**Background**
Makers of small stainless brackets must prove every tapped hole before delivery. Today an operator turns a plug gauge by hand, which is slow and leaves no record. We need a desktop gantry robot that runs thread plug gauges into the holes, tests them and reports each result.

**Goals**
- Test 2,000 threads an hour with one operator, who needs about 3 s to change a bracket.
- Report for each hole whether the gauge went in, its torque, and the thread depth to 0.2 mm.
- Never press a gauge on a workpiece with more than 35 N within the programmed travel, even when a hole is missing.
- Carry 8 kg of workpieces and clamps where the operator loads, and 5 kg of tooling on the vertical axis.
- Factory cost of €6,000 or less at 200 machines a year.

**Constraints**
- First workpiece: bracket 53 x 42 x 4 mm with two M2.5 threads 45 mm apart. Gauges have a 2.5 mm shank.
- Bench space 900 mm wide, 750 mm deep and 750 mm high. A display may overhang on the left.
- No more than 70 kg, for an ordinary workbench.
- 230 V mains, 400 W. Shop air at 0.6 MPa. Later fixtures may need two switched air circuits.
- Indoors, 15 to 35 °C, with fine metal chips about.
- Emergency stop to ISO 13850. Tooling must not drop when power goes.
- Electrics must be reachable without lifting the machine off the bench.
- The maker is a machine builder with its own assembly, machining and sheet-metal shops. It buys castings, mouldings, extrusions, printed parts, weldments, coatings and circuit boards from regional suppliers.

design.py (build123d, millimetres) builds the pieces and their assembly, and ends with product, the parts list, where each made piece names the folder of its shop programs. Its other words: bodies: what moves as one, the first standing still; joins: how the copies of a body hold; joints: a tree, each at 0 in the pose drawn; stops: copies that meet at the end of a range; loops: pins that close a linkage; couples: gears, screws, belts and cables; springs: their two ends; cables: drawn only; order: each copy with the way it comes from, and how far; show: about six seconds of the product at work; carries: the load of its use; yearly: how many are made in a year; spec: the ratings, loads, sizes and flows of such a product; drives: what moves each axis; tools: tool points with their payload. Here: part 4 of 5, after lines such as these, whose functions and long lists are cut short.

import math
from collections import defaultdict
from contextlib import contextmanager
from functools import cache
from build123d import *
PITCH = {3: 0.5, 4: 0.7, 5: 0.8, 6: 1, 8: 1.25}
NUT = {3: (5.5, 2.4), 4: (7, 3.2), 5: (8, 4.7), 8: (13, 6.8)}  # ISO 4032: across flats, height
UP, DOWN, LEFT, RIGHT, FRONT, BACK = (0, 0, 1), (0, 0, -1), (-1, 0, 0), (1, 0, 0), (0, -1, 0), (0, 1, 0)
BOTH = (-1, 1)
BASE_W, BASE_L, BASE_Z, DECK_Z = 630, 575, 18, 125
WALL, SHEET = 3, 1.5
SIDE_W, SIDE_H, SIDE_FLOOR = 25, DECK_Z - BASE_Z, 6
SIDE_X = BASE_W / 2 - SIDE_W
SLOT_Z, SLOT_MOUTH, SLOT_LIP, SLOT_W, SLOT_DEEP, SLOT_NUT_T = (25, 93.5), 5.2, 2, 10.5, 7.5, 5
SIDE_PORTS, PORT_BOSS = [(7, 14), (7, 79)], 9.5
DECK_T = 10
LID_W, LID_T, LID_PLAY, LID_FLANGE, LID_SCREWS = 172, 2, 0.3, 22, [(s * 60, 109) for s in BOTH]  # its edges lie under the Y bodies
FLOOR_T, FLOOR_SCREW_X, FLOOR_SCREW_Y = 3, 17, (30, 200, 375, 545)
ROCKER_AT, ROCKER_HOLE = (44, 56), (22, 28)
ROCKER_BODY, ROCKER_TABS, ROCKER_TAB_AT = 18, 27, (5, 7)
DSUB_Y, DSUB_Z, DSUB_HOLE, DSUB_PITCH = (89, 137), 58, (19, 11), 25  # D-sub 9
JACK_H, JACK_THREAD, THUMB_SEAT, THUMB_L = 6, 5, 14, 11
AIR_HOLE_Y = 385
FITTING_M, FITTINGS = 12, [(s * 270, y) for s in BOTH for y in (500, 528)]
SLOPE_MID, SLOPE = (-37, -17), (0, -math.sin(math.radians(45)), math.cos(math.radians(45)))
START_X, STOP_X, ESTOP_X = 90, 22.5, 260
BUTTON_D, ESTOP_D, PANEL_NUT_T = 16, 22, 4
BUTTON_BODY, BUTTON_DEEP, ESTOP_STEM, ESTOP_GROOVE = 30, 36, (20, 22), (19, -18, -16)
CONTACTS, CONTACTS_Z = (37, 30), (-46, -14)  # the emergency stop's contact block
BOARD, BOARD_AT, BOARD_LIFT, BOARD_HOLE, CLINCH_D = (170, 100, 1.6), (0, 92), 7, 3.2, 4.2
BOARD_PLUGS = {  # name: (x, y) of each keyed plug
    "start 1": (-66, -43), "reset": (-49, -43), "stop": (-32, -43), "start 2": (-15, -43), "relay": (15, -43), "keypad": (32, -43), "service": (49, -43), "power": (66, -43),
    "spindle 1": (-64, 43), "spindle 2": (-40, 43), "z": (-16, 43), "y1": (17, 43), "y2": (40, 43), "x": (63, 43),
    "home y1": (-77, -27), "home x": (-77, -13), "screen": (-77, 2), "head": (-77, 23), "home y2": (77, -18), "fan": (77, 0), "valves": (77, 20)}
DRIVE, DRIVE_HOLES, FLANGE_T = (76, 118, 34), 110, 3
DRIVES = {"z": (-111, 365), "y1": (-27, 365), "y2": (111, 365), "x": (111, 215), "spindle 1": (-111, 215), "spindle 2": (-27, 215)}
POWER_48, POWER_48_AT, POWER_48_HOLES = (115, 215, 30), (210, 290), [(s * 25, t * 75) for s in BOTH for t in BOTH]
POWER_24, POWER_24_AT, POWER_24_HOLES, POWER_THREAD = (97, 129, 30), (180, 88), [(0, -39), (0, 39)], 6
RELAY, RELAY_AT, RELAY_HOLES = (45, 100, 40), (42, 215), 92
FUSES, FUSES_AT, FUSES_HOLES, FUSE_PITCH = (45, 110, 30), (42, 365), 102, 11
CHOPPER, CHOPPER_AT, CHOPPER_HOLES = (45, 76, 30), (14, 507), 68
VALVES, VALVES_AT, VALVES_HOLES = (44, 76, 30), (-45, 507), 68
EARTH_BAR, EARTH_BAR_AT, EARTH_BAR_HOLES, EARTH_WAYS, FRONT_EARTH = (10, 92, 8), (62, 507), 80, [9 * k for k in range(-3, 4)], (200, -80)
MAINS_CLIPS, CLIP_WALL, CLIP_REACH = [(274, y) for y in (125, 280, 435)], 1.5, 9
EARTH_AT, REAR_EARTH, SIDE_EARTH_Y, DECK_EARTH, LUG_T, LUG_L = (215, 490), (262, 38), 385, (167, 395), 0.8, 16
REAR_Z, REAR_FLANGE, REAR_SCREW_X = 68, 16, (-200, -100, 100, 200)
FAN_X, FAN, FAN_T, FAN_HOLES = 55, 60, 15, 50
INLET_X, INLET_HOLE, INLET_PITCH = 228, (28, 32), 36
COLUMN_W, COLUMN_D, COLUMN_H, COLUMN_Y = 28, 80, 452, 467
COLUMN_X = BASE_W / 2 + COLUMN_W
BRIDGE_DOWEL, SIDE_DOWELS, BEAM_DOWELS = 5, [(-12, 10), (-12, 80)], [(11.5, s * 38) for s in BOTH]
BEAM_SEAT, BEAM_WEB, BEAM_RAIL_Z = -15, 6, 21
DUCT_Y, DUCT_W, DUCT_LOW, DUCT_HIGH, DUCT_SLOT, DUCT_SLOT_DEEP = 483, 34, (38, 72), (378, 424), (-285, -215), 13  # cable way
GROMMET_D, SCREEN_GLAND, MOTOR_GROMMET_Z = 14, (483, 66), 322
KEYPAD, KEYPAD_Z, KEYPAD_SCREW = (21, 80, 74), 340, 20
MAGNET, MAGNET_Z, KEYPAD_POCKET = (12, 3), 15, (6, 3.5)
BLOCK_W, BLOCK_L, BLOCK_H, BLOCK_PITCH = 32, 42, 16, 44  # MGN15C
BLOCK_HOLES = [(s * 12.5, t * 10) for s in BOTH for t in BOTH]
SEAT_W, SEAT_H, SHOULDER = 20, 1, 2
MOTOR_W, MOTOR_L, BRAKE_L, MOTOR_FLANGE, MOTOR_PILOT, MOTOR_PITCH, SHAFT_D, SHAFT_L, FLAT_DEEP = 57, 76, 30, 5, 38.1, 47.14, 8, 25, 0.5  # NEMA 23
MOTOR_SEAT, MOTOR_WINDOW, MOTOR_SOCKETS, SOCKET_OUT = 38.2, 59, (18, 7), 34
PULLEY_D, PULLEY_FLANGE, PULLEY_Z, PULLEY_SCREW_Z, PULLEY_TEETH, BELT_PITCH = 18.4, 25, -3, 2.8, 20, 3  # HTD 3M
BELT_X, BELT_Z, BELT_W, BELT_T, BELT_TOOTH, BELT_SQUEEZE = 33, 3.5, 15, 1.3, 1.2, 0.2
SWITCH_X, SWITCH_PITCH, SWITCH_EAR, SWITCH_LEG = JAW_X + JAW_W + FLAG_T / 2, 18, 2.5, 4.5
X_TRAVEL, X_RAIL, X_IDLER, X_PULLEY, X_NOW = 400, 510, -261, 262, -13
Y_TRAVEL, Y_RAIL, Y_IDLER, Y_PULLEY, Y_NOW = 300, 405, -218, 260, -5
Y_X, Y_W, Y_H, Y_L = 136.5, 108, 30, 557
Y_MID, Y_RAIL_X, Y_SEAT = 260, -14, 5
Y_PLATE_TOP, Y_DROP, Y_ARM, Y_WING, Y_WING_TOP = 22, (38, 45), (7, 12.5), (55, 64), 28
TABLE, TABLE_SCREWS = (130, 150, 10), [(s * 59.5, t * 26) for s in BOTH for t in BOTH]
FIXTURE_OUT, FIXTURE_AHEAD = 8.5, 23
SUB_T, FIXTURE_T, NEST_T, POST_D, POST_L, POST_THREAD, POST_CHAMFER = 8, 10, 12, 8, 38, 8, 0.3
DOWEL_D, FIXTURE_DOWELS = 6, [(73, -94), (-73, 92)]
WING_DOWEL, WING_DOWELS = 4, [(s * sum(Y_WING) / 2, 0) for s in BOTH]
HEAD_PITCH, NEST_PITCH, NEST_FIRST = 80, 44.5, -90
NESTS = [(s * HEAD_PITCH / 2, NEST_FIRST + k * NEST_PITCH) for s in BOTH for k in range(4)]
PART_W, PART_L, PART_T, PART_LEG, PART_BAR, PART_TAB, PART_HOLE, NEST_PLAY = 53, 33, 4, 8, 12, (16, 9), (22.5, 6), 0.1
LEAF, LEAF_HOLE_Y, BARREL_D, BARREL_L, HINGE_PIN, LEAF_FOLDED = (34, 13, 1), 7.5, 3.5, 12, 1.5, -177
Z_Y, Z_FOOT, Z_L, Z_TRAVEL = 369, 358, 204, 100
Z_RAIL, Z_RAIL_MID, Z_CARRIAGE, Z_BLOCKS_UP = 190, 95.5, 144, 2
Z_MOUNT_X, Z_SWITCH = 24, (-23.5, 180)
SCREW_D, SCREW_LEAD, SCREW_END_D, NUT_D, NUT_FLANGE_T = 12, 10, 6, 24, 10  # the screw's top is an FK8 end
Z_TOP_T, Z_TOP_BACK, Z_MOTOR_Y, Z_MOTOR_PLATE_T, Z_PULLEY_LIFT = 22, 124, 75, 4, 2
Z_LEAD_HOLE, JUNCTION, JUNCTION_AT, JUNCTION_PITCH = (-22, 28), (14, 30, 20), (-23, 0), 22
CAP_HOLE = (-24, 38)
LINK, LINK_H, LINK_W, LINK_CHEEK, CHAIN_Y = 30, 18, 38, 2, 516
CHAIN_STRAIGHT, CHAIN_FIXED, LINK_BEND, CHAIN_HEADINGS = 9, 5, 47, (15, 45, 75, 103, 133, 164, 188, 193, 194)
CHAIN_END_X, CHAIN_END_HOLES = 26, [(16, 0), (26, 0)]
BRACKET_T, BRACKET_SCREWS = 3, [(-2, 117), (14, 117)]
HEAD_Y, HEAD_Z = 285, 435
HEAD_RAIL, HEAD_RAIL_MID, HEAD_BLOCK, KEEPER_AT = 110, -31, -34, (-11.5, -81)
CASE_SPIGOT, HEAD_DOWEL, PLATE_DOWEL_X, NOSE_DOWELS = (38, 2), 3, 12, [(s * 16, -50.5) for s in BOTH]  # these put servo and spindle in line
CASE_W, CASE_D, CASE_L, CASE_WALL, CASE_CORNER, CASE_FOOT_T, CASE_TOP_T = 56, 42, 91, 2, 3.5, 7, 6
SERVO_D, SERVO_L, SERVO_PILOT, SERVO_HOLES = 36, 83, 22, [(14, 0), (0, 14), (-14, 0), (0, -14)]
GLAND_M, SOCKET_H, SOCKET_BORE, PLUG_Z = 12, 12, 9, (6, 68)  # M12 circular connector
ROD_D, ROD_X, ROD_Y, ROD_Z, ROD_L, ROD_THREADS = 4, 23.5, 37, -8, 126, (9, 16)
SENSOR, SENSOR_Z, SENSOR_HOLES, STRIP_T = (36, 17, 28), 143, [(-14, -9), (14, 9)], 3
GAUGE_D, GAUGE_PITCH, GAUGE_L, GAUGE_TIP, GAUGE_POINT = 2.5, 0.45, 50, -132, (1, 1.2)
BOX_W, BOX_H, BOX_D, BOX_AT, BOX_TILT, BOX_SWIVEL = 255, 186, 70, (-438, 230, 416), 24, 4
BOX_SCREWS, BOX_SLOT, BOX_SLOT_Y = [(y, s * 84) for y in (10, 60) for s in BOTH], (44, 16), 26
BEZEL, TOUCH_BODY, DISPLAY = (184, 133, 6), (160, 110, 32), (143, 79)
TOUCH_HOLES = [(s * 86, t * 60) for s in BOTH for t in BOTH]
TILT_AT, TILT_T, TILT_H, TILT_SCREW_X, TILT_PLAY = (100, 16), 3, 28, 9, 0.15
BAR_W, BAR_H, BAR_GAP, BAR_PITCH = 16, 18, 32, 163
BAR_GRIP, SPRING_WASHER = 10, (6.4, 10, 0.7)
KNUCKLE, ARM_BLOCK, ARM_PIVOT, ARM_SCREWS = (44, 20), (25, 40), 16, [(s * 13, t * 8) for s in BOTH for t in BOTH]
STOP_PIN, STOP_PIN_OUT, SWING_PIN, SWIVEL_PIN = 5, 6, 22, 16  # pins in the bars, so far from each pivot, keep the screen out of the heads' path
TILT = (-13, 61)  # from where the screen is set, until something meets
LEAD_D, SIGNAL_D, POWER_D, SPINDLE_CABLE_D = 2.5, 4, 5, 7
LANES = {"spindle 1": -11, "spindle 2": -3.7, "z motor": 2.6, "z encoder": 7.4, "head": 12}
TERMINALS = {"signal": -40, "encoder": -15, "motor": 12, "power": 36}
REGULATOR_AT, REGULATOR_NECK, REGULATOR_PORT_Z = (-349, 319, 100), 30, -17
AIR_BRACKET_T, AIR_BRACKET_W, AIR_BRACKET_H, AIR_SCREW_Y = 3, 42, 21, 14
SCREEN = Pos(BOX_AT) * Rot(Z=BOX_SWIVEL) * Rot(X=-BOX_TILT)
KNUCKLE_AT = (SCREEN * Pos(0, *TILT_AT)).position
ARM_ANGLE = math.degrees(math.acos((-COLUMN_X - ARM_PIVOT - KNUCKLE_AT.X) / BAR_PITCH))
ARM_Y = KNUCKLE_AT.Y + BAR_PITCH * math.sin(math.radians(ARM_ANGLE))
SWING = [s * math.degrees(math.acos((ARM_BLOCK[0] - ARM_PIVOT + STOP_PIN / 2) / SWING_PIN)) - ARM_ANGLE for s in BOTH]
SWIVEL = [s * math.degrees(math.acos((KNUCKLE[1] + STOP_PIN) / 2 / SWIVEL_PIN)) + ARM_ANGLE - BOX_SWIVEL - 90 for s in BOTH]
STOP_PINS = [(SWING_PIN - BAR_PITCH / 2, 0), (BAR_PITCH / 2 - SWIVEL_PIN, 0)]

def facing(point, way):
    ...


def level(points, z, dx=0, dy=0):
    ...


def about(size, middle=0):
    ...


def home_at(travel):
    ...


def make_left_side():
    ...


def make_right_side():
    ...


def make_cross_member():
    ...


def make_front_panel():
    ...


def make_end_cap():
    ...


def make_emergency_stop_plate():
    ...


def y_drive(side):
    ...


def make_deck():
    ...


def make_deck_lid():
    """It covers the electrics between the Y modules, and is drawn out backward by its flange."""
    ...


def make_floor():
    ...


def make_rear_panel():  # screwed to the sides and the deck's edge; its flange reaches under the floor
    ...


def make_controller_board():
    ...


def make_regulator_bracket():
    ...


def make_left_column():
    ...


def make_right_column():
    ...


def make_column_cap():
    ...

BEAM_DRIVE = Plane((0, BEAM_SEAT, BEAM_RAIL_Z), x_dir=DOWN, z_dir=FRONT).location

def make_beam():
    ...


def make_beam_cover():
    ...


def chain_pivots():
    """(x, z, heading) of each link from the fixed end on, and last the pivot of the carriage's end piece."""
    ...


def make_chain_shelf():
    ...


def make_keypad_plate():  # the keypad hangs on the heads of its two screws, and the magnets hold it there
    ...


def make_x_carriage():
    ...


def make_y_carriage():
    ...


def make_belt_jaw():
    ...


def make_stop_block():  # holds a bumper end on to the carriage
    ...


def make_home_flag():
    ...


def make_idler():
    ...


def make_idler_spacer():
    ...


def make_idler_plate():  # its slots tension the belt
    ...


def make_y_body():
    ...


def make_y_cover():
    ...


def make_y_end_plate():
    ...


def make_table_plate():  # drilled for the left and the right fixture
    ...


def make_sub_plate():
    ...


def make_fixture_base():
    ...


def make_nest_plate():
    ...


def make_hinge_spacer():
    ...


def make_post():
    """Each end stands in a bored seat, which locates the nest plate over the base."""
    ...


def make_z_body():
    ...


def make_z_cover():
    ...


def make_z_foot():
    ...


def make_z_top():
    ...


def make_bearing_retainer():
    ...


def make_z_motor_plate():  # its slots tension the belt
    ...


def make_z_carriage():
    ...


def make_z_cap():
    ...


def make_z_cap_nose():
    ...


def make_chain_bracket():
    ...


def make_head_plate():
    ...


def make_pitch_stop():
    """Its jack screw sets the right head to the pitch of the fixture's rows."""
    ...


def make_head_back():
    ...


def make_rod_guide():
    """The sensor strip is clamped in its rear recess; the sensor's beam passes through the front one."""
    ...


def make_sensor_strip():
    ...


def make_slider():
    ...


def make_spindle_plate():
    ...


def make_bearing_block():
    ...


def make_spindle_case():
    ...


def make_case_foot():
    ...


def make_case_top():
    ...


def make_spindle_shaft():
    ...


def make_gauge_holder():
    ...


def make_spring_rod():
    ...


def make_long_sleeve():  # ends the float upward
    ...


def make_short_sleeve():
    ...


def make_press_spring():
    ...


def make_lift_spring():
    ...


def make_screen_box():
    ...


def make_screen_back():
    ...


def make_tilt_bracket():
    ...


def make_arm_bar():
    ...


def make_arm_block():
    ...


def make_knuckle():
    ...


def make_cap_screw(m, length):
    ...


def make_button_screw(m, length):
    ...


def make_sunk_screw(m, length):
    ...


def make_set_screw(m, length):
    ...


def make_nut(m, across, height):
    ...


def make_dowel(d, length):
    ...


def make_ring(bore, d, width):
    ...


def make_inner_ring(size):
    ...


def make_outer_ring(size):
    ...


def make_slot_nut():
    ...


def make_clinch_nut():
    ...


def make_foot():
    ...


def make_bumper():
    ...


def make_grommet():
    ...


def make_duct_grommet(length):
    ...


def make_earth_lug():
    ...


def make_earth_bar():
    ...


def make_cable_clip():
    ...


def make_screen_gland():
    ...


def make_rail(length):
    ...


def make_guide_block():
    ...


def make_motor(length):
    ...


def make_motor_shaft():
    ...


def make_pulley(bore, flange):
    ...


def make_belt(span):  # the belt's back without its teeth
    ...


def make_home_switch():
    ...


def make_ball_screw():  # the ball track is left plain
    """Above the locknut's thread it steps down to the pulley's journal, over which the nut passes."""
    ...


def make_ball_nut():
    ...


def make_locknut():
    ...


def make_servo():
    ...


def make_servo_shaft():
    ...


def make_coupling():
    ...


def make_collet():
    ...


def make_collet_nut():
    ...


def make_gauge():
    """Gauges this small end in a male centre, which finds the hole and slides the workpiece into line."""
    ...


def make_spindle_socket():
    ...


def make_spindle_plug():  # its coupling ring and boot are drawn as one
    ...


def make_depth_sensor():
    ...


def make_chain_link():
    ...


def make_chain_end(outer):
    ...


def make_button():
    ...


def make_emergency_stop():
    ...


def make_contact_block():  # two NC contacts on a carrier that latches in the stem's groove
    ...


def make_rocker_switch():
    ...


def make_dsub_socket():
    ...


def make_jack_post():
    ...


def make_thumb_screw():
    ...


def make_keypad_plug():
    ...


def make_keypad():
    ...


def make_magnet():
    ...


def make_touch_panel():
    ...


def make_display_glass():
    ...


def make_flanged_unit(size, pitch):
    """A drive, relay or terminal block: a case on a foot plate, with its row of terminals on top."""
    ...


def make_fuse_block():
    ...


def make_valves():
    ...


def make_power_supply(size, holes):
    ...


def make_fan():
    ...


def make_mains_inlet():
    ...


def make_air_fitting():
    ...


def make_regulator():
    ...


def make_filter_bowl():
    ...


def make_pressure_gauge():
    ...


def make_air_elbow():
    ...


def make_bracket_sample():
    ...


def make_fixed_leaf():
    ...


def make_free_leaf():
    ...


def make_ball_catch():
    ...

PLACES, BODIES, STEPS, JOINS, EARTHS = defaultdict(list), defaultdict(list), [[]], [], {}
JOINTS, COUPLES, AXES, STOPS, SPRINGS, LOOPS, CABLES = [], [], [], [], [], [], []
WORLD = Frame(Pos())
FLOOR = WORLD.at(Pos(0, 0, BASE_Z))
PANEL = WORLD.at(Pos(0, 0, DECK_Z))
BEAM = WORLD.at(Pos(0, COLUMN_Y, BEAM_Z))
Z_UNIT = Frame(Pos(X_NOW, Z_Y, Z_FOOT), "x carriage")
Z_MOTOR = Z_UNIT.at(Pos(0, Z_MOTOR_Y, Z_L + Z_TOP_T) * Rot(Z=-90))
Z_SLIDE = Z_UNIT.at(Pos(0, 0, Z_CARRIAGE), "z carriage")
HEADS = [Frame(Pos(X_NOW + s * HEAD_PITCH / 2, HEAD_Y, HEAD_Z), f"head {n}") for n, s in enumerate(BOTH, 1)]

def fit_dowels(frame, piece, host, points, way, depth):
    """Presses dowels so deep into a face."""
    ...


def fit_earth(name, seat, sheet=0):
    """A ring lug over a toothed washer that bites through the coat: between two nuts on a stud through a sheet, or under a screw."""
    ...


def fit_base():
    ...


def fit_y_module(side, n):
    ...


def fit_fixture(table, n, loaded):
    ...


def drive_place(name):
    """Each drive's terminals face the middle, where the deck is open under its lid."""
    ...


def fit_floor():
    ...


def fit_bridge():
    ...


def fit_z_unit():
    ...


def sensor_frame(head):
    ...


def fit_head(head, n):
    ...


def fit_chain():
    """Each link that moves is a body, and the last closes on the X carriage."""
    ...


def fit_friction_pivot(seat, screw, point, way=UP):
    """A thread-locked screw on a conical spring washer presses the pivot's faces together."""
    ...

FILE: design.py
def fit_screen():
    pivot = WORLD.at(Pos(-COLUMN_X - ARM_PIVOT, ARM_Y, KNUCKLE_AT.Z))
    pivot.put("Arm block", Pos(ARM_PIVOT, 0, 0), LEFT)
    pivot.each("Cap screw M5x20", [(ARM_PIVOT - 15, y, z) for y, z in ARM_SCREWS], LEFT)
    bars = [pivot.at(Rot(Z=180 + ARM_ANGLE) * Rot(X=flip), "screen arm") for flip in (0, 180)]
    for n, bar in enumerate(bars, 1):
        middle = bar.at(Pos(BAR_PITCH / 2, 0, (BAR_GAP + BAR_H) / 2))
        with middle.group(f"arm bar {n}", UP, 20):
            fit_dowels(middle, "Dowel 5x16", middle.put("Arm bar"), level(STOP_PINS, BAR_H / 2), UP, BAR_H + STOP_PIN_OUT)
        fit_friction_pivot(bar.at(body=pivot.body), "Cap screw M6x20", (0, 0, BAR_GAP / 2 + BAR_GRIP))
    knuckle = WORLD.at(Pos(KNUCKLE_AT) * Rot(Z=BOX_SWIVEL), "knuckle")
    knuckle.put("Knuckle", way=FRONT)
    for bar in bars:
        fit_friction_pivot(bar.at(body=knuckle.body), "Cap screw M6x20", (BAR_PITCH, 0, BAR_GAP / 2 + BAR_GRIP))
    box = WORLD.at(SCREEN, "screen")
    with box.group("screen back", FRONT):
        back = box.put("Screen back", Pos(0, BOX_D, 0))
        for s in BOTH:
            JOINS.extend([nut, back, "press"] for nut in box.each("Clinch nut", [(s * (BOX_W / 2 - 2 * SHEET), y, z) for y, z in BOX_SCREWS], (-s, 0, 0)))
        box.put("Tilt bracket", Pos(0, BOX_D, TILT_AT[1]), BACK)
        box.each("Button screw M5x10", [(s * TILT_SCREW_X, BOX_D - SHEET, TILT_AT[1]) for s in BOTH], FRONT, 90)
        box.each("Nut M5", [(s * TILT_SCREW_X, BOX_D + TILT_T, TILT_AT[1]) for s in BOTH], BACK)
    for s in BOTH:
        fit_friction_pivot(box.at(body=knuckle.body), "Cap screw M6x12", (s * (KNUCKLE[0] / 2 + TILT_PLAY + TILT_T), *TILT_AT), (s, 0, 0))
    with box.group("screen", FRONT):
        box.put("Screen box")
        JOINS.append([*box.step([box.copy("Touch panel"), box.copy("Display glass")], FRONT), "glue"])  # bonded by the panel's maker
        box.each("Button screw M3x5", [(x, SHEET, z) for x, z in TOUCH_HOLES], BACK, 90)
    for s in BOTH:
        box.each("Button screw M3x5", [(s * BOX_W / 2, y, z) for y, z in BOX_SCREWS], (s, 0, 0))
    bars[0].hinge("screen swing", "frame", range=list(SWING), holds_by=["Arm bar-1", "Arm block-1"])
    knuckle.hinge("screen swivel", bars[0].body, range=list(SWIVEL), holds_by=["Knuckle-1", "Arm bar-1"])
    for joint, ends, pair in (("screen swing", SWING, ["Dowel 5x16-1", "Arm block-1"]), ("screen swivel", SWIVEL, ["Dowel 5x16-2", "Knuckle-1"])):
        STOPS.extend({"joint": joint, "at": end, "between": pair} for end in ends)
    box.at(Pos(0, *TILT_AT)).hinge("screen tilt", knuckle.body, RIGHT, range=list(TILT), holds_by=["Tilt bracket-1", "Knuckle-1"])


def fit_outside():
    air = WORLD.at(Pos(REGULATOR_AT))
    air.put("Regulator bracket", way=LEFT)
    FLOOR.each("Button screw M5x10", [(-BASE_W / 2 - AIR_BRACKET_T, REGULATOR_AT[1] + s * AIR_SCREW_Y, SLOT_Z[1]) for s in BOTH], LEFT)
    air.step([air.copy("Regulator"), air.copy("Filter bowl"), air.copy("Pressure gauge", facing((-24, 0, REGULATOR_PORT_Z), LEFT)),
              air.copy("Air elbow", Pos(0, -22, REGULATOR_PORT_Z) * Rot(X=90) * Rot(Z=-50))], DOWN)
    air.put("Regulator nut", Pos(0, 0, AIR_BRACKET_T))
    side = WORLD.at(Pos(COLUMN_X, COLUMN_Y, KEYPAD_Z))
    plate = side.put("Keypad plate", way=RIGHT)
    side.each("Cap screw M3x8", [(BRACKET_T, s * KEYPAD_SCREW, 0) for s in BOTH], RIGHT)
    with side.group("keypad", RIGHT):
        keypad = side.put("Keypad", Pos(BRACKET_T, 0, 0))
        for magnet in side.each("Magnet", [(BRACKET_T + MAGNET[1], 0, s * MAGNET_Z) for s in BOTH], LEFT):
            JOINS.extend([[magnet, keypad, "glue"], [magnet, plate, "magnet"]])
    socket = FLOOR.at(Pos(BASE_W / 2, DSUB_Y[0], DSUB_Z))
    socket.put("Keypad plug", way=RIGHT)
    socket.each("Thumb screw", [(THUMB_SEAT, s * DSUB_PITCH / 2, 0) for s in BOTH], RIGHT)
    rear = WORLD.at(Pos(0, BASE_L, REAR_Z))
    with rear.group("rear", BACK):
        panel = FLOOR.put("Rear panel", Pos(0, BASE_L, 0))
        JOINS.extend([nut, panel, "press"] for nut in WORLD.each("Clinch nut", [(x, BASE_L, z) for x, z in LID_SCREWS], FRONT))
        rear.put("Fan", Pos(FAN_X, 0, 0), FRONT)
        rear.each("Button screw M4x12", [(FAN_X + s * FAN_HOLES / 2, SHEET, t * FAN_HOLES / 2) for s in BOTH for t in BOTH], BACK)
        rear.put("Mains inlet", Pos(INLET_X, SHEET, 0), BACK)
        rear.each("Button screw M3x8", [(x, SHEET + FLANGE_T, 0) for x in about(INLET_PITCH, INLET_X)], BACK)
        rear.each("Nut M3", [(x, 0, 0) for x in about(INLET_PITCH, INLET_X)], FRONT)
        fit_earth("rear", WORLD.at(Pos(REAR_EARTH[0], BASE_L, REAR_EARTH[1]) * Rot(X=90) * Rot(Z=90)), SHEET)
    FLOOR.each("Button screw M5x10", [(s * (SIDE_X + x), BASE_L + SHEET, z) for s in BOTH for x, z in SIDE_PORTS], BACK)
    PANEL.each("Button screw M4x8", [(x, BASE_L + SHEET, -DECK_T / 2) for x in REAR_SCREW_X], BACK)


def fit_lid():
    """It goes on last, when every lead has been plugged in from above."""
    PANEL.put("Deck lid", Pos(0, 0, -LID_PLAY), BACK, BASE_L + 20)
    WORLD.each("Button screw M3x6", [(x, BASE_L + SHEET + LID_T, z) for x, z in LID_SCREWS], BACK)


# ======== Harness
def rounded(d, corners):
    """A cable's way through (body, point) corners, each bent at four diameters where the legs allow."""
    points = [p for _, p in corners]
    legs = [b - a for a, b in zip(points, points[1:])]
    through = [(corners[0][0], points[0], legs[0].normalized())]
    for k, (a, b) in enumerate(zip(legs, legs[1:]), 1):
        room = min(a.length - 0.5 if k == 1 else a.length / 2 - 0.2, b.length - 0.5 if k == len(legs) - 1 else b.length / 2 - 0.2)
        cut = min(max(4 * d * math.tan(math.radians(a.get_angle(b)) / 2), d), room)
        through += [(corners[k][0], points[k] - a.normalized() * cut, a.normalized()), (corners[k][0], points[k] + b.normalized() * cut, b.normalized())]
    return [*through, (corners[-1][0], points[-1], legs[-1].normalized())]


def cable(d, through, finish="black rubber"):
    CABLES.append({"d": d, "finish": finish, "through": [[body, *[[round(v, 3) for v in vector] for vector in rest]] for body, *rest in through]})


def fixed(*points):
    return [WORLD(*p) for p in points]


def rise(end, z):
    """From a terminal straight up to the height at which the cable runs."""
    return fixed(end, (*end[:2], z))


def jumper(d, start, end, z, finish="black rubber"):
    cable(d, rounded(d, rise(start, z) + rise(end, z)[::-1]), finish)


def plug(name):
    return (BOARD_AT[0] + BOARD_PLUGS[name][0], BOARD_AT[1] + BOARD_PLUGS[name][1], BASE_Z + BOARD_LIFT + BOARD[2] + 1)


def terminal(drive, name):
    return FLOOR.at(drive_place(drive)).point(DRIVE[0] / 2 - 6, TERMINALS[name], DRIVE[2])


def wire_power():
    def relay(y):
        return (RELAY_AT[0] + RELAY[0] / 2 - 6, RELAY_AT[1] + y, BASE_Z + RELAY[2])

    def supply_48(x):
        return (POWER_48_AT[0] + x, POWER_48_AT[1] - POWER_48[1] / 2 + 7, BASE_Z + POWER_48[2] - 12)

    def supply_24(x):
        return (POWER_24_AT[0] + x, POWER_24_AT[1] + POWER_24[1] / 2 - 7, BASE_Z + POWER_24[2] - 12)

    def fuse(way):
        return (FUSES_AT[0] + FUSES[0] / 2 - 6, FUSES_AT[1] + (way - 3.5) * FUSE_PITCH, BASE_Z + FUSES[2])

    inlet_y, (rocker_y, rocker_z), rocker_x = BASE_L + SHEET - 40, (ROCKER_AT[0], BASE_Z + ROCKER_AT[1]), BASE_W / 2 - ROCKER_TABS
    (low, high), (clip_x, first), (_, last), clip_z = about(2 * ROCKER_TAB_AT[1], rocker_z), MAINS_CLIPS[0], MAINS_CLIPS[-1], BASE_Z + CLIP_WALL + POWER_D / 2
    cable(POWER_D, rounded(POWER_D, fixed((INLET_X + 6, inlet_y, REAR_Z - 8), (INLET_X + 6, inlet_y - 20, REAR_Z - 8), (clip_x, last + 20, clip_z), (clip_x, first - 20, clip_z),
                                          (252, rocker_y, low), (rocker_x, rocker_y, low))), "brown plastic")
    cable(POWER_D, rounded(POWER_D, rise(supply_24(36), high) + fixed((230, rocker_y, high), (rocker_x, rocker_y, high))), "brown plastic")
    jumper(POWER_D, supply_24(24), relay(20), 90, "brown plastic")
    jumper(POWER_D, relay(36), supply_48(40), 90, "brown plastic")
    cable(LEAD_D, rounded(LEAD_D, EARTHS["inlet"] + fixed((INLET_X - 6, inlet_y - 20, REAR_Z), (INLET_X - 6, inlet_y, REAR_Z))), "green plastic")
    bonds = (fixed((96, 450, 61), (126, 24, 61)) + EARTHS["front"][::-1],
             fixed((104, 450, 55)) + rise(supply_24(12), 55)[::-1],
             fixed((112, 450, 58)) + rise(supply_48(20), 58)[::-1],
             fixed((190, 450, 30), (215, 410, 72)) + EARTHS["deck"][::-1],
             fixed((215, 455, 30), (245, 420, 76)) + EARTHS["side"][::-1],
             EARTHS["bar"][::-1],
             EARTHS["rear"][::-1])
    bar = FLOOR.at(Pos(*EARTH_BAR_AT, EARTH_BAR[2] / 2))
    for y, way in zip(EARTH_WAYS, bonds):
        cable(LEAD_D, rounded(LEAD_D, [bar(0, y, 0), bar(45 + y / 2, y, 0), *way]), "green plastic")
    jumper(POWER_D, supply_48(-40), fuse(0), 82, "red plastic")
    jumper(POWER_D, fuse(7), (CHOPPER_AT[0] + CHOPPER[0] / 2 - 6, CHOPPER_AT[1] - 15, BASE_Z + CHOPPER[2]), 72, "red plastic")
    jumper(SIGNAL_D, supply_24(-36), plug("power"), 62, "blue plastic")
    jumper(SIGNAL_D, relay(-24), plug("relay"), 78, "blue plastic")
    for way, name in enumerate(reversed(DRIVES), 1):
        jumper(POWER_D, fuse(way), terminal(name, "power"), 80 + 6 * (way % 2), "red plastic")
        jumper(SIGNAL_D, plug(name), terminal(name, "signal"), 70, "grey plastic")
    buttons = {"start 1": -START_X, "reset": -STOP_X, "stop": STOP_X, "start 2": START_X}
    for x, spread, deep, end, z in [*[(x, 2.5, BUTTON_DEEP, plug(name), 66) for name, x in buttons.items()], (ESTOP_X, 11, -CONTACTS_Z[0] - SHEET, relay(-36), 72)]:
        for s in BOTH:  # one pair for the contact, and one for the lamp or the second channel
            back, knee = (Vector(PANEL.point(x + s * spread, *SLOPE_MID)) - Vector(SLOPE) * depth for depth in (deep, deep + 18))
            cable(3, rounded(3, fixed(back, knee) + rise((end[0] + 2.5 * s, *end[1:]), z + 2 * s)[::-1]), "grey plastic")
    for y, name in zip(DSUB_Y, ("keypad", "service")):
        cable(3, rounded(3, rise(plug(name), 66) + fixed((255, y, BASE_Z + DSUB_Z), (BASE_W / 2 - 7, y, BASE_Z + DSUB_Z))), "grey plastic")
    cable(LEAD_D, rounded(LEAD_D, rise(plug("fan"), 64) + fixed((125, 200, 64), (125, 440, 64), (FAN_X, 520, REAR_Z), (FAN_X, BASE_L - FAN_T, REAR_Z))))


def wire_air():
    (x, y), top = VALVES_AT, BASE_Z + VALVES[2]
    port = (REGULATOR_AT[0], REGULATOR_AT[1] + 32, REGULATOR_AT[2] + REGULATOR_PORT_Z)
    cable(8, rounded(8, fixed(port, (port[0], AIR_HOLE_Y, port[2]), (-262, AIR_HOLE_Y, port[2]), (-215, 420, 88)) + rise((x - 11, y - 20, top), 88)[::-1]), "#c8ccd0 plastic")
    jumper(LEAD_D, plug("valves"), (x + 11, y - 20, top), 88)
    for k, (fx, fy) in enumerate(FITTINGS):
        side, z = math.copysign(1, fx), 84 + 5 * (k % 2)
        way = fixed((x + side * 55, 468, z), (side * 215, 468, z), (fx, fy, z), (fx, fy, DECK_Z - 16))
        cable(4, rounded(4, rise((x + side * 11, y + 12 * (k % 2), top), z) + way), "blue plastic")


def wire_belt_axes():
    leads = list(zip(("motor", "encoder"), (POWER_D, SIGNAL_D), MOTOR_SOCKETS, BOTH))
    for side, name in zip(BOTH, ("y1", "y2")):
        seat = WORLD.at(y_drive(side))
        for lead, d, socket, s in leads:
            x, y, z = seat.point(BELT_X, Y_PULLEY - SOCKET_OUT, socket - MOTOR_L - Y_SEAT)
            cable(d, rounded(d, fixed((x, y, z), (x, y - 22, z), (x, y - 62, 76 - 3 * s)) + rise(terminal(name, lead), 76 - 3 * s)[::-1]))
        switch = seat.point(SWITCH_X, home_at(Y_TRAVEL), -SEAT_H)
        cable(LEAD_D, rounded(LEAD_D, rise(switch, 90) + rise(plug(f"home {name}"), 55)[::-1]))
    seat, duct_x, grommet_z = BEAM.at(BEAM_DRIVE), (BASE_W + COLUMN_W) / 2, BASE_Z + MOTOR_GROMMET_Z
    for lead, d, socket, s in leads:
        (x, y, z), lane_x, lane_y = seat.point(BELT_X, X_PULLEY + SOCKET_OUT, socket - MOTOR_L - BEAM_WEB), duct_x + 2.4 * s, DUCT_Y + 4 * s
        way = fixed((x, y, z), (lane_x, y, z), (lane_x, 531, grommet_z), (lane_x, lane_y, grommet_z), (lane_x, lane_y, 72), (255, lane_y, 72), (200, 430, 88))
        cable(d, rounded(d, way + rise(terminal("x", lead), 88)[::-1]))
    x, y, z = seat.point(SWITCH_X, home_at(X_TRAVEL), -SEAT_H)
    way = fixed((x, y, z), (x, 469, z), (5.5 - duct_x, 469, z - 11), (5.5 - duct_x, 469, 80), (-265, 469, 80), (-265, 140, 80))
    cable(LEAD_D, rounded(LEAD_D, way + rise(plug("home x"), 80)[::-1]))


def wire_heads(links):
    def through_chain(name, d, start):
        """From the base up the left column, out of the beam's top and through every link."""
        y, duct_x, (chain_x, chain_z, _) = LANES[name], -BASE_W / 2 - 17, chain_pivots()[0]
        way = fixed((-225, DUCT_Y + y, 72), (duct_x, DUCT_Y + y, 70), (duct_x, DUCT_Y + y, 400), (-238, DUCT_Y + y, chain_z - 1), (-203, CHAIN_Y + y, chain_z), (chain_x - 10, CHAIN_Y + y, chain_z))
        inside = [(*link(LINK / 2, y, 0), link.way(RIGHT)) for link in links]
        return rounded(d, rise(start, 84) + way) + inside + [(*Z_UNIT(CHAIN_END_X - 12, CHAIN_Y - Z_Y + y, Z_L + LINK_H / 2), LEFT)]

    def leaving(name, x):
        return Z_UNIT(x, CHAIN_Y - Z_Y + LANES[name], Z_L + LINK_H / 2)

    def into_cap(dx, dz):
        return [Z_UNIT(CAP_HOLE[0] + dx, y, Z_L + CAP_HOLE[1] + dz) for y in (Z_TOP_BACK + 32, Z_TOP_BACK - 10, JUNCTION_AT[1] + 5)]

    for lead, d, socket in zip(("motor", "encoder"), (POWER_D, SIGNAL_D), MOTOR_SOCKETS):
        z, name = Z_L + Z_TOP_T + socket - MOTOR_L - BRAKE_L, f"z {lead}"
        way = [leaving(name, -8), leaving(name, -36), Z_UNIT(-33, 130, 165), Z_UNIT(-32, 108, z), Z_UNIT(-32, Z_MOTOR_Y + 8, z)]
        cable(d, through_chain(name, d, terminal("z", lead)) + rounded(d, way))
    way = [leaving("head", -8), leaving("head", -62), Z_UNIT(-62, 162, Z_L + CAP_HOLE[1] + 2), *into_cap(0, 2)]
    cable(SIGNAL_D, through_chain("head", SIGNAL_D, plug("head")) + rounded(SIGNAL_D, way))
    lead, block_y = (Z_SWITCH[0], Z_LEAD_HOLE[1]), JUNCTION_AT[1] + 7
    leg = Z_UNIT(lead[0] + SWITCH_LEG, lead[1], Z_SWITCH[1] + 3.5)  # the home switch's lead leaves its inner leg, beside the flag's path
    cable(LEAD_D, rounded(LEAD_D, [leg, Z_UNIT(*lead, Z_L + Z_TOP_T + 9), Z_UNIT(JUNCTION_AT[0], block_y, Z_L + Z_TOP_T + 9)]))
    loops = [[(-80, 128, 218), (-119, 66, 246), (-127, 0, 282), (-92, -52, 292)], [(-72, 138, 218), (-100, 75, 240), (-66, -35, 280), (-22, -66, 289)]]
    for n, (head, loop) in enumerate(zip(HEADS, loops), 1):
        name, socket = f"spindle {n}", CASE_FOOT_T + CASE_L + CASE_TOP_T
        free = [(Z_UNIT if k < 3 else Z_UNIT.at(body=Z_SLIDE.body))(*p) for k, p in enumerate(loop)]
        ends = [(*head(0, 0, socket + z), DOWN) for z in (PLUG_Z[1] + 1, 16)]
        cable(SPINDLE_CABLE_D, [(*head(0, 0, z), DOWN) for z in (socket - CASE_TOP_T, CASE_FOOT_T + SERVO_L)])
        cable(SPINDLE_CABLE_D, [*through_chain(name, SPINDLE_CABLE_D, terminal(name, "motor")), (*leaving(name, -20), LEFT), *free, *ends])
        sensor = sensor_frame(head).at(Pos(-SENSOR[0] / 2, -4.5, 5))
        tied = [(body, p - Vector(0, 0, 6)) for body, p in free[:0:-1]]
        entry = [(*p, FRONT) for p in into_cap(3 * n - 4.5, -2)]
        behind = [(*Z_UNIT(-66, 150, Z_L + CAP_HOLE[1] - 6),), (entry[0][0], entry[0][1] - Vector(0, 18, 0), FRONT)]
        cable(LEAD_D, [(*sensor(0, 0, 0), LEFT), sensor(-24, 0, 26), *tied, *behind, *entry[1:]])


def wire_panels():
    box, (gland_y, gland_z) = WORLD.at(SCREEN, "screen"), (SCREEN_GLAND[0], BASE_Z + SCREEN_GLAND[1])
    under = -BOX_H / 2 - 13
    way = [box(0, BOX_SLOT_Y - 4, -TOUCH_BODY[1] / 2), box(0, BOX_SLOT_Y - 4, under), box(0, BOX_D + 14, under + 7), box(10, BOX_D + 30, -45)]
    way += fixed((-385, 430, 345), (-380, gland_y + 8, 325), (-382, gland_y, gland_z), (-258, gland_y, gland_z), (-258, 150, gland_z))
    cable(POWER_D, rounded(POWER_D, way + rise(plug("screen"), gland_z)[::-1]))
    top, socket = (COLUMN_X + BRACKET_T + KEYPAD[0] / 2, COLUMN_Y + 15, KEYPAD_Z + KEYPAD[2] / 2 + 12), (BASE_W / 2 + 45, DSUB_Y[0], BASE_Z + DSUB_Z)
    hanging = fixed((378, 468, 403), (400, 420, 381), (400, 365, 348), (400, 348, 260), (400, 368, 160), (400, 335, 120), (400, 261, 82), (415, 150, 62))
    cable(SIGNAL_D, [(*WORLD(*top), UP), *hanging, (*WORLD(*socket), LEFT)])


def chain_pose(x):
    drawn = [heading for *_, heading in chain_pivots()[:-1]]

    def headings(roll, tighten):
        spots = [min(max(CHAIN_STRAIGHT + (k - CHAIN_STRAIGHT - roll) * tighten, 0), len(drawn) - 1) for k in range(len(drawn))]
        return [drawn[math.floor(s)] + s % 1 * (drawn[math.ceil(s)] - drawn[math.floor(s)]) for s in spots]

    def reach(angles):
        return sum(LINK * complex(math.cos(math.radians(a)), math.sin(math.radians(a))) for a in angles)

    roll, tighten, nudge = x / LINK / 2, 1, 0.01
    for _ in range(40):
        end = reach(headings(roll, tighten))
        miss, a, b = reach(drawn) + x - end, reach(headings(roll + nudge, tighten)) - end, reach(headings(roll, tighten + nudge)) - end
        step = 0.5 * nudge / (a.conjugate() * b).imag
        roll, tighten = roll + step * (miss.conjugate() * b).imag, tighten + step * (a.conjugate() * miss).imag
    turns = [now - was for now, was in zip(headings(roll, tighten), drawn)]
    return {f"link {k + 1}": round(turns[k] - turns[k - 1], 3) for k in range(CHAIN_FIXED, len(drawn))}


def traverse(start, end, seconds):
    count, steps = math.ceil(abs(end[0] - start[0]) / 8), []
    for k in range(1, count + 1):
        x, y1, y2 = (a + (b - a) * k / count for a, b in zip(start, end))
        steps.append({"move": {"x": x, "y1": y1, "y2": y2, **chain_pose(x)}, "seconds": seconds / count, "steady": True})
    return steps


def gauging(touch, lifted, *heads):
    """The gauges touch and Z loads their springs; they screw through the thread and back out of it before Z lifts."""
    def pose(z, lift, turn):
        return {"z": z, **{f"float {n}": lift for n in heads}, **{f"spindle {n}": turn for n in heads}}

    load = 6
    touching, loaded, through = pose(touch, 0, 0), pose(touch - load, load, 0), pose(touch - load, load - PART_T, -360 * PART_T / GAUGE_PITCH)
    return [{"move": move, "seconds": seconds} for move, seconds in ((touching, 0.35), (loaded, 0.1), (through, 0.6), (loaded, 0.6), (touching, 0.1), ({"z": lifted}, 0.35))]


def thread(d, start, end, male=False, pitch=None):
    return {"male": male, "d": d, "pitch": pitch or PITCH[d], "from": list(start), "to": list(end)}


def threads(m, points, way, depth):
    return [thread(m, p, Vector(p) - Vector(way) * depth) for p in points]


def made(material, finish, *names):
    return {name: {"folder": name.lower().replace(" ", "_"), "material": material, "finish": finish} for name in names}


def bought(name, material, finish, grams, **more):
    return {"bought": name, "material": material, "finish": finish, "grams": grams, **more}


fit_base()
TABLES = [fit_y_module(side, n) for n, side in enumerate(BOTH, 1)]
fit_floor()
TOOLS = [fit_fixture(TABLES[0], 1, len(NESTS)), fit_fixture(TABLES[1], 2, 1)]
fit_bridge()
fit_z_unit()
fit_head(HEADS[0], 1)
fit_head(HEADS[1], 2)
LINKS = fit_chain()
fit_screen()
fit_outside()
fit_lid()
wire_power()
wire_air()
wire_belt_axes()
wire_heads(LINKS)
wire_panels()

if __name__ == "__main__":
    def copies(name, piece):
        return [place * piece for place in PLACES[name]]

    assembly = Compound(children=[
        *copies("Left side", make_left_side()),  # Left side
        *copies("Right side", make_right_side()),  # Right side
        *copies("Grommet", make_grommet()),  # Grommet

        *copies("Duct grommet", make_duct_grommet(SIDE_W)),  # Duct grommet
        *copies("Cross member", make_cross_member()),  # Cross member
        *copies("Cap screw M6x16", make_cap_screw(6, 16)),  # Cap screw M6x16
        *copies("Front panel", make_front_panel()),  # Front panel
        *copies("Button nut", make_nut(BUTTON_D, 19, PANEL_NUT_T)),  # Button nut
        *copies("Stop button", make_button()),  # Stop button
        *copies("Start button", make_button()),  # Start button
        *copies("Emergency stop nut", make_nut(ESTOP_D, 26, PANEL_NUT_T)),  # Emergency stop nut
        *copies("Emergency stop plate", make_emergency_stop_plate()),  # Emergency stop plate
        *copies("Emergency stop", make_emergency_stop()),  # Emergency stop
        *copies("Contact block", make_contact_block()),  # Contact block
        *copies("End cap", make_end_cap()),  # End cap
        *copies("Button screw M3x8", make_button_screw(3, 8)),  # Button screw M3x8
        *copies("Cap screw M5x35", make_cap_screw(5, 35)),  # Cap screw M5x35
        *copies("Rocker switch", make_rocker_switch()),  # Rocker switch
        *copies("Switch sleeve", make_duct_grommet(SIDE_W - WALL)),  # Switch sleeve
        *copies("Dsub socket", make_dsub_socket()),  # Dsub socket
        *copies("Jack post", make_jack_post()),  # Jack post
        *copies("Deck", make_deck()),  # Deck
        *copies("Air fitting", make_air_fitting()),  # Air fitting
        *copies("Lock washer", make_ring(4.3, 8, LUG_T)),  # Lock washer
        *copies("Earth lug", make_earth_lug()),  # Earth lug
        *copies("Earth screw", make_button_screw(4, 6)),  # Earth screw
        *copies("Y body", make_y_body()),  # Y body
        *copies("Button screw M4x12", make_button_screw(4, 12)),  # Button screw M4x12
        *copies("Y rail", make_rail(Y_RAIL)),  # Y rail
        *copies("Y block", make_guide_block()),  # Y block
        *copies("Cap screw M3x10", make_cap_screw(3, 10)),  # Cap screw M3x10
        *copies("Bumper", make_bumper()),  # Bumper
        *copies("Stop block", make_stop_block()),  # Stop block
        *copies("Cap screw M4x20", make_cap_screw(4, 20)),  # Cap screw M4x20
        *copies("Home switch", make_home_switch()),  # Home switch
        *copies("Button screw M3x6", make_button_screw(3, 6)),  # Button screw M3x6
        *copies("Axis motor", make_motor(MOTOR_L)),  # Axis motor
        *copies("Axis motor shaft", make_motor_shaft()),  # Axis motor shaft
        *copies("Pulley", make_pulley(SHAFT_D, PULLEY_FLANGE)),  # Pulley
        *copies("Set screw M3x5", make_set_screw(3, 5)),  # Set screw M3x5
        *copies("Cap screw M4x12", make_cap_screw(4, 12)),  # Cap screw M4x12
        *copies("Idler plate", make_idler_plate()),  # Idler plate
        *copies("Idler spacer", make_idler_spacer()),  # Idler spacer
        *copies("Idler", make_idler()),  # Idler
        *copies("Bearing 625 inner", make_inner_ring("625")),  # Bearing 625 inner
        *copies("Bearing 625 outer", make_outer_ring("625")),  # Bearing 625 outer
        *copies("Cap screw M5x20", make_cap_screw(5, 20)),  # Cap screw M5x20
        *copies("Thin nut M5", make_nut(5, 8, 2.5)),  # Thin nut M5
        *copies("Button screw M4x8", make_button_screw(4, 8)),  # Button screw M4x8
        *copies("Y belt", make_belt(Y_PULLEY - Y_IDLER)),  # Y belt
        *copies("Y carriage", make_y_carriage()),  # Y carriage
        *copies("Belt jaw", make_belt_jaw()),  # Belt jaw
        *copies("Home flag", make_home_flag()),  # Home flag
        *copies("Button screw M3x5", make_button_screw(3, 5)),  # Button screw M3x5
        *copies("Sunk screw M3x10", make_sunk_screw(3, 10)),  # Sunk screw M3x10
        *copies("Cap screw M3x6", make_cap_screw(3, 6)),  # Cap screw M3x6
        *copies("Y end plate", make_y_end_plate()),  # Y end plate
        *copies("Y cover", make_y_cover()),  # Y cover
        *copies("Dowel 4x10", make_dowel(WING_DOWEL, 10)),  # Dowel 4x10
        *copies("Table plate", make_table_plate()),  # Table plate
        *copies("Dowel 6x16", make_dowel(6, 16)),  # Dowel 6x16
        *copies("Floor", make_floor()),  # Floor
        *copies("Standoff", make_ring(3, CLINCH_D, FLOOR_T + BOARD_LIFT)),  # Standoff
        *copies("Foot", make_foot()),  # Foot
        *copies("Nut M8", make_nut(8, *NUT[8])),  # Nut M8
        *copies("Controller board", make_controller_board()),  # Controller board
        *copies("Drive supply", make_power_supply(POWER_48, POWER_48_HOLES)),  # Drive supply
        *copies("Logic supply", make_power_supply(POWER_24, POWER_24_HOLES)),  # Logic supply
        *copies("Stepper drive", make_flanged_unit(DRIVE, DRIVE_HOLES)),  # Stepper drive
        *copies("Servo drive", make_flanged_unit(DRIVE, DRIVE_HOLES)),  # Servo drive
        *copies("Safety relay", make_flanged_unit(RELAY, RELAY_HOLES)),  # Safety relay
        *copies("Valves", make_valves()),  # Valves
        *copies("Fuse block", make_fuse_block()),  # Fuse block
        *copies("Brake chopper", make_flanged_unit(CHOPPER, CHOPPER_HOLES)),  # Brake chopper
        *copies("Cable clip", make_cable_clip()),  # Cable clip
        *copies("Earth bar", make_earth_bar()),  # Earth bar
        *copies("Earth stud", make_button_screw(4, 16)),  # Earth stud
        *copies("Nut M4", make_nut(4, *NUT[4])),  # Nut M4
        *copies("Sub plate", make_sub_plate()),  # Sub plate
        *copies("Grooved pin", make_dowel(DOWEL_D, 20)),  # Grooved pin
        *copies("Fixture base", make_fixture_base()),  # Fixture base
        *copies("Post", make_post()),  # Post
        *copies("Nest plate", make_nest_plate()),  # Nest plate
        *copies("Free leaf", make_free_leaf()),  # Free leaf
        *copies("Hinge spacer", make_hinge_spacer()),  # Hinge spacer
        *copies("Fixed leaf", make_fixed_leaf()),  # Fixed leaf
        *copies("Button screw M3x16", make_button_screw(3, 16)),  # Button screw M3x16
        *copies("Hinge pin", make_dowel(HINGE_PIN, LEAF[0])),  # Hinge pin
        *copies("Ball catch", make_ball_catch()),  # Ball catch
        *copies("Nut M3", make_nut(3, *NUT[3])),  # Nut M3
        *copies("Bracket sample", make_bracket_sample()),  # Bracket sample
        *copies("Slot nut", make_slot_nut()),  # Slot nut
        *copies("Left column", make_left_column()),  # Left column
        *copies("Dowel 5x10", make_dowel(BRIDGE_DOWEL, 10)),  # Dowel 5x10
        *copies("Cap screw M5x12", make_cap_screw(5, 12)),  # Cap screw M5x12
        *copies("Right column", make_right_column()),  # Right column
        *copies("Beam", make_beam()),  # Beam
        *copies("X rail", make_rail(X_RAIL)),  # X rail
        *copies("X block", make_guide_block()),  # X block
        *copies("Cap screw M4x10", make_cap_screw(4, 10)),  # Cap screw M4x10
        *copies("X belt", make_belt(X_PULLEY - X_IDLER)),  # X belt
        *copies("X carriage", make_x_carriage()),  # X carriage
        *copies("Chain shelf", make_chain_shelf()),  # Chain shelf
        *copies("Cap screw M5x16", make_cap_screw(5, 16)),  # Cap screw M5x16
        *copies("Column cap", make_column_cap()),  # Column cap
        *copies("Beam cover", make_beam_cover()),  # Beam cover
        *copies("Screen gland", make_screen_gland()),  # Screen gland
        *copies("Z body", make_z_body()),  # Z body
        *copies("Z rail", make_rail(Z_RAIL)),  # Z rail
        *copies("Z block", make_guide_block()),  # Z block
        *copies("Z carriage", make_z_carriage()),  # Z carriage
        *copies("Dowel 3x16", make_dowel(3, 16)),  # Dowel 3x16
        *copies("Z foot", make_z_foot()),  # Z foot
        *copies("Bearing 686 inner", make_inner_ring("686")),  # Bearing 686 inner
        *copies("Bearing 686 outer", make_outer_ring("686")),  # Bearing 686 outer
        *copies("Ball screw", make_ball_screw()),  # Ball screw
        *copies("Ball nut", make_ball_nut()),  # Ball nut
        *copies("Cap screw M4x16", make_cap_screw(4, 16)),  # Cap screw M4x16
        *copies("Z cover", make_z_cover()),  # Z cover
        *copies("Z top", make_z_top()),  # Z top
        *copies("Bearing 708A inner", make_inner_ring("708A")),  # Bearing 708A inner
        *copies("Bearing 708A outer", make_outer_ring("708A")),  # Bearing 708A outer
        *copies("Bearing retainer", make_bearing_retainer()),  # Bearing retainer
        *copies("Chain bracket", make_chain_bracket()),  # Chain bracket
        *copies("Z motor plate", make_z_motor_plate()),  # Z motor plate
        *copies("Brake motor", make_motor(MOTOR_L + BRAKE_L)),  # Brake motor
        *copies("Brake motor shaft", make_motor_shaft()),  # Brake motor shaft
        *copies("Cap screw M3x25", make_cap_screw(3, 25)),  # Cap screw M3x25
        *copies("Locknut", make_locknut()),  # Locknut
        *copies("Screw pulley", make_pulley(SCREW_END_D, None)),  # Screw pulley
        *copies("Z belt", make_belt(Z_MOTOR_Y)),  # Z belt
        *copies("Terminal block", make_flanged_unit(JUNCTION, JUNCTION_PITCH)),  # Terminal block
        *copies("Z cap", make_z_cap()),  # Z cap
        *copies("Z cap nose", make_z_cap_nose()),  # Z cap nose
        *copies("Head plate", make_head_plate()),  # Head plate
        *copies("Pitch stop", make_pitch_stop()),  # Pitch stop
        *copies("Head back", make_head_back()),  # Head back
        *copies("Head rail", make_rail(HEAD_RAIL)),  # Head rail
        *copies("Head block", make_guide_block()),  # Head block
        *copies("Short sleeve", make_short_sleeve()),  # Short sleeve
        *copies("Slider", make_slider()),  # Slider
        *copies("Dowel 3x10", make_dowel(HEAD_DOWEL, 10)),  # Dowel 3x10
        *copies("Spindle plate", make_spindle_plate()),  # Spindle plate
        *copies("Case foot", make_case_foot()),  # Case foot
        *copies("Servo", make_servo()),  # Servo
        *copies("Servo shaft", make_servo_shaft()),  # Servo shaft
        *copies("Cap screw M3x8", make_cap_screw(3, 8)),  # Cap screw M3x8
        *copies("Spindle case", make_spindle_case()),  # Spindle case
        *copies("Button screw M3x25", make_button_screw(3, 25)),  # Button screw M3x25
        *copies("Case top", make_case_top()),  # Case top
        *copies("Sunk screw M3x12", make_sunk_screw(3, 12)),  # Sunk screw M3x12
        *copies("Spindle socket", make_spindle_socket()),  # Spindle socket
        *copies("Spindle plug", make_spindle_plug()),  # Spindle plug
        *copies("Coupling", make_coupling()),  # Coupling
        *copies("Bearing block", make_bearing_block()),  # Bearing block
        *copies("Bearing 698 inner", make_inner_ring("698")),  # Bearing 698 inner
        *copies("Bearing 698 outer", make_outer_ring("698")),  # Bearing 698 outer
        *copies("Spindle shaft", make_spindle_shaft()),  # Spindle shaft
        *copies("Gauge holder", make_gauge_holder()),  # Gauge holder
        *copies("Set screw M4x6", make_set_screw(4, 6)),  # Set screw M4x6
        *copies("Collet", make_collet()),  # Collet
        *copies("Collet nut", make_collet_nut()),  # Collet nut
        *copies("Thread gauge", make_gauge()),  # Thread gauge
        *copies("Spring rod", make_spring_rod()),  # Spring rod
        *copies("Long sleeve", make_long_sleeve()),  # Long sleeve
        *copies("Press spring", make_press_spring()),  # Press spring
        *copies("Rod guide", make_rod_guide()),  # Rod guide
        *copies("Sensor strip", make_sensor_strip()),  # Sensor strip
        *copies("Depth sensor", make_depth_sensor()),  # Depth sensor
        *copies("Button screw M3x20", make_button_screw(3, 20)),  # Button screw M3x20
        *copies("Sunk screw M3x20", make_sunk_screw(3, 20)),  # Sunk screw M3x20
        *copies("Lift spring", make_lift_spring()),  # Lift spring
        *copies("Washer M4", make_ring(4.3, 9, 0.8)),  # Washer M4
        *copies("Chain anchor", make_chain_end(False)),  # Chain anchor
        *copies("Sunk screw M3x8", make_sunk_screw(3, 8)),  # Sunk screw M3x8
        *copies("Chain end", make_chain_end(True)),  # Chain end
        *copies("Sunk screw M3x6", make_sunk_screw(3, 6)),  # Sunk screw M3x6
        *copies("Chain link", make_chain_link()),  # Chain link
        *copies("Arm block", make_arm_block()),  # Arm block
        *copies("Arm bar", make_arm_bar()),  # Arm bar
        *copies("Dowel 5x16", make_dowel(STOP_PIN, 16)),  # Dowel 5x16
        *copies("Spring washer", make_ring(*SPRING_WASHER)),  # Spring washer
        *copies("Cap screw M6x20", make_cap_screw(6, 20)),  # Cap screw M6x20
        *copies("Knuckle", make_knuckle()),  # Knuckle
        *copies("Screen back", make_screen_back()),  # Screen back
        *copies("Clinch nut", make_clinch_nut()),  # Clinch nut
        *copies("Tilt bracket", make_tilt_bracket()),  # Tilt bracket
        *copies("Button screw M5x10", make_button_screw(5, 10)),  # Button screw M5x10
        *copies("Nut M5", make_nut(5, *NUT[5])),  # Nut M5
        *copies("Cap screw M6x12", make_cap_screw(6, 12)),  # Cap screw M6x12
        *copies("Screen box", make_screen_box()),  # Screen box
        *copies("Touch panel", make_touch_panel()),  # Touch panel
        *copies("Display glass", make_display_glass()),  # Display glass
        *copies("Regulator bracket", make_regulator_bracket()),  # Regulator bracket
        *copies("Regulator", make_regulator()),  # Regulator
        *copies("Filter bowl", make_filter_bowl()),  # Filter bowl
        *copies("Pressure gauge", make_pressure_gauge()),  # Pressure gauge
        *copies("Air elbow", make_air_elbow()),  # Air elbow
        *copies("Regulator nut", make_ring(REGULATOR_NECK, 37, 5)),  # Regulator nut
        *copies("Keypad plate", make_keypad_plate()),  # Keypad plate
        *copies("Keypad", make_keypad()),  # Keypad
        *copies("Magnet", make_magnet()),  # Magnet
        *copies("Keypad plug", make_keypad_plug()),  # Keypad plug
        *copies("Thumb screw", make_thumb_screw()),  # Thumb screw
        *copies("Rear panel", make_rear_panel()),  # Rear panel
        *copies("Fan", make_fan()),  # Fan
        *copies("Mains inlet", make_mains_inlet()),  # Mains inlet
        *copies("Deck lid", make_deck_lid()),  # Deck lid
    ])

ALU, STEEL, STAINLESS, BLACK = "aluminium 6061-T6", "bearing steel 100Cr6", "stainless steel 304", "black plastic"
SATIN, GREY = "anodised aluminium", "#b9bbc0 paint"
SCREW_KINDS = {"Cap": "ISO4762", "Button": "ISO7380", "Sunk": "ISO10642", "Set": "ISO4026"}
STEPPER = "closed-loop stepper motor NEMA 23, 1.2 N m, 3 A, 1000-line encoder"
BRAKE_STEPPER = STEPPER + ", 24 V power-off brake of 1 N m"
SERVO = "brushless servo gear motor 36 mm, 48 V 60 W, planetary 5:1, with encoder"
BALL_SCREW = "ball screw 1210 with flanged nut, ends machined for FK8 and FF6"
TOUCH = "touch panel 6.5 inch, 24 V 5 W, RS-232"
AIR_UNIT = "filter regulator G1/4, 0.05 to 0.85 MPa, with gauge and inlet elbow"
FIRST_ROW, LOADING = HEAD_Y - Y_MID - Y_NOW + FIXTURE_AHEAD - NEST_FIRST - PART_HOLE[1], -120
OVER_LEFT = (PART_HOLE[0] - Y_X - FIXTURE_OUT - X_NOW, FIRST_ROW, LOADING)
OVER_RIGHT = (Y_X + FIXTURE_OUT - PART_HOLE[0] - X_NOW, LOADING, FIRST_ROW)
TOUCH_DOWN = DECK_Z + Y_SEAT + Y_WING_TOP + TABLE[2] + SUB_T + FIXTURE_T + POST_L + NEST_T - HEAD_Z - GAUGE_TIP

product = {
    "name": "Desktop twin-table gantry robot with two thread-gauge spindles",
    "yearly": 200,
    "pieces": {
        **made("aluminium 6063-T6", SATIN, "Left side", "Right side", "Front panel", "Left column", "Right column", "Beam", "Beam cover", "Chain shelf", "Y body", "Y cover", "Z body"),
        **made(ALU, SATIN, "Cross member", "Deck", "X carriage", "Y carriage", "Z carriage", "Belt jaw", "Idler", "Table plate", "Z cover", "Z foot", "Z top", "Head plate", "Pitch stop",
               "Head back", "Rod guide", "Slider", "Spindle plate", "Bearing block", "Arm bar", "Arm block", "Knuckle", "Stop block"),
        **made("aluminium 5052-H32", SATIN, "Deck lid"),
        **made("aluminium 6063-T6", "#55900f paint", "Spindle case"),
        **made(ALU, "black paint", "Case foot", "Case top"),
        **made(STAINLESS, "stainless steel", "End cap", "Column cap", "Y end plate", "Home flag", "Sensor strip", "Z cap", "Z cap nose", "Long sleeve", "Short sleeve"),
        "Spring rod": {"folder": "spring_rod", "material": STAINLESS, "finish": "stainless steel",
                       "threads": [thread(ROD_D, (0, 0, 0), (0, 0, ROD_THREADS[0]), True), thread(ROD_D, (0, 0, ROD_L - ROD_THREADS[1]), (0, 0, ROD_L), True)]},
        **made("stainless steel 303", "stainless steel", "Post", "Idler spacer", "Spindle shaft"),
        **made("steel C45", "blackened steel", "Gauge holder"),
        **made("steel DC01", GREY, "Screen box", "Screen back", "Tilt bracket"),
        **made("steel DC01", "#f5c400 paint", "Emergency stop plate"),
        **made("steel DC01", "zinc steel", "Floor", "Rear panel", "Regulator bracket", "Keypad plate", "Idler plate", "Bearing retainer", "Z motor plate", "Chain bracket"),
        **made("phenolic laminate", "#b45f1e plastic", "Sub plate", "Fixture base", "Nest plate"),
        **made("phenolic laminate", "#6f9478 plastic", "Hinge spacer"),
        **made("spring steel", "zinc steel", "Press spring", "Lift spring"),
        **made("FR4", "green plastic", "Controller board"),
        **{name: {"bought": f"{SCREW_KINDS[name.split()[0]]} {name.split()[2]}", "finish": "stainless steel"} for name in PLACES if " screw M" in name},
        **{f"Bearing {size} {ring}": {"bought": f"BEARING {size}"} for size in ("625", "686", "698") for ring in ("inner", "outer")},
        **{f"Bearing 708A {ring}": bought("angular contact ball bearing 708A, 8 x 22 x 7", STEEL, "steel", grams) for ring, grams in (("inner", 4), ("outer", 8))},
        **{f"{axis} rail": bought(f"linear guide MGN15C, rail {length} long", STEEL, "steel", round(1.06 * length)) for axis, length in (("X", X_RAIL), ("Y", Y_RAIL), ("Z", Z_RAIL), ("Head", HEAD_RAIL))},
        **{f"{axis} block": bought(f"linear guide MGN15C, rail {length} long", STEEL, "steel", 59, threads=threads(3, level(BLOCK_HOLES, BLOCK_H), UP, 4))
           for axis, length in (("X", X_RAIL), ("Y", Y_RAIL), ("Z", Z_RAIL), ("Head", HEAD_RAIL))},
        # On a smooth idler the belt rides on the tips of its teeth, which lengthens its way.
        **{f"{axis} belt": bought(f"timing belt HTD {round(2 * span + PULLEY_TEETH * BELT_PITCH + math.pi * lift)}-3M-15", "rubber CR", "black rubber", round(0.08 * span + 2))
           for axis, span, lift in (("X", X_PULLEY - X_IDLER, BELT_TOOTH), ("Y", Y_PULLEY - Y_IDLER, BELT_TOOTH), ("Z", Z_MOTOR_Y, 0))},
        "Earth screw": {"bought": "ISO7380 M4x6"},
        "Earth stud": {"bought": "ISO7380 M4x16"},
        "Earth lug": bought("crimp ring lug M4 for one earth wire", "copper", "zinc steel", 1),
        "Earth bar": bought("earth bar with seven screw terminals for 1 to 4 mm2", "brass C360", "brass", 55),
        "Cable clip": bought("P-clip for a 5 mm cable", "PA6", BLACK, 1),
        "Lock washer": bought("toothed lock washer DIN 6798 A 4.3", "spring steel", "zinc steel", 0.2),
        **{f"Nut M{m}": {"bought": f"ISO4032 M{m}"} for m in NUT},
        "Spring washer": bought("conical spring washer 6.4 x 10 x 0.7", "spring steel", "blackened steel", 0.3),  # drawn as it is pressed flat
        "Thin nut M5": {"bought": "ISO4035 M5"},
        "Clinch nut": {"bought": "CLINCH M3"},
        "Washer M4": {"bought": "ISO7089 M4"},
        **{name: {"bought": f"ISO2338 {name.split()[1]}"} for name in PLACES if name.startswith("Dowel")},
        "Grooved pin": bought("half-length grooved pin 6 x 20, ISO 8741", "steel C45", "steel", 4),  # its three grooves are not drawn
        "Standoff": {"bought": "STANDOFF M3x10"},
        "Magnet": {"bought": "MAGNET 12x3"},
        "Slot nut": bought("T-slot nut M5, slot 5, with a ball that keeps it in place", "mild steel S235", "zinc steel", 4, threads=threads(5, [(SLOT_NUT_T / 2, 0, 0)], RIGHT, SLOT_NUT_T)),
        "Foot": bought("rubber machine foot 40 x 15 with steel stud M8", "rubber NR", "black rubber", 35, threads=[thread(8, (0, 0, 0), (0, 0, 12), True)]),
        "Bumper": bought("polyurethane bumper 12 x 14 with steel stud M4", "TPU", "black rubber", 3, threads=[thread(4, (0, 0, 0), (0, 0, -4.5), True)]),
        "Grommet": bought("cable grommet for a 14 mm hole", "rubber EPDM", "black rubber", 1),
        "Duct grommet": bought("square cable grommet for a 34 mm opening, 25 long", "rubber EPDM", "black rubber", 6),
        "Switch sleeve": bought("square cable grommet for a 34 mm opening, 22 long", "rubber EPDM", "black rubber", 6),
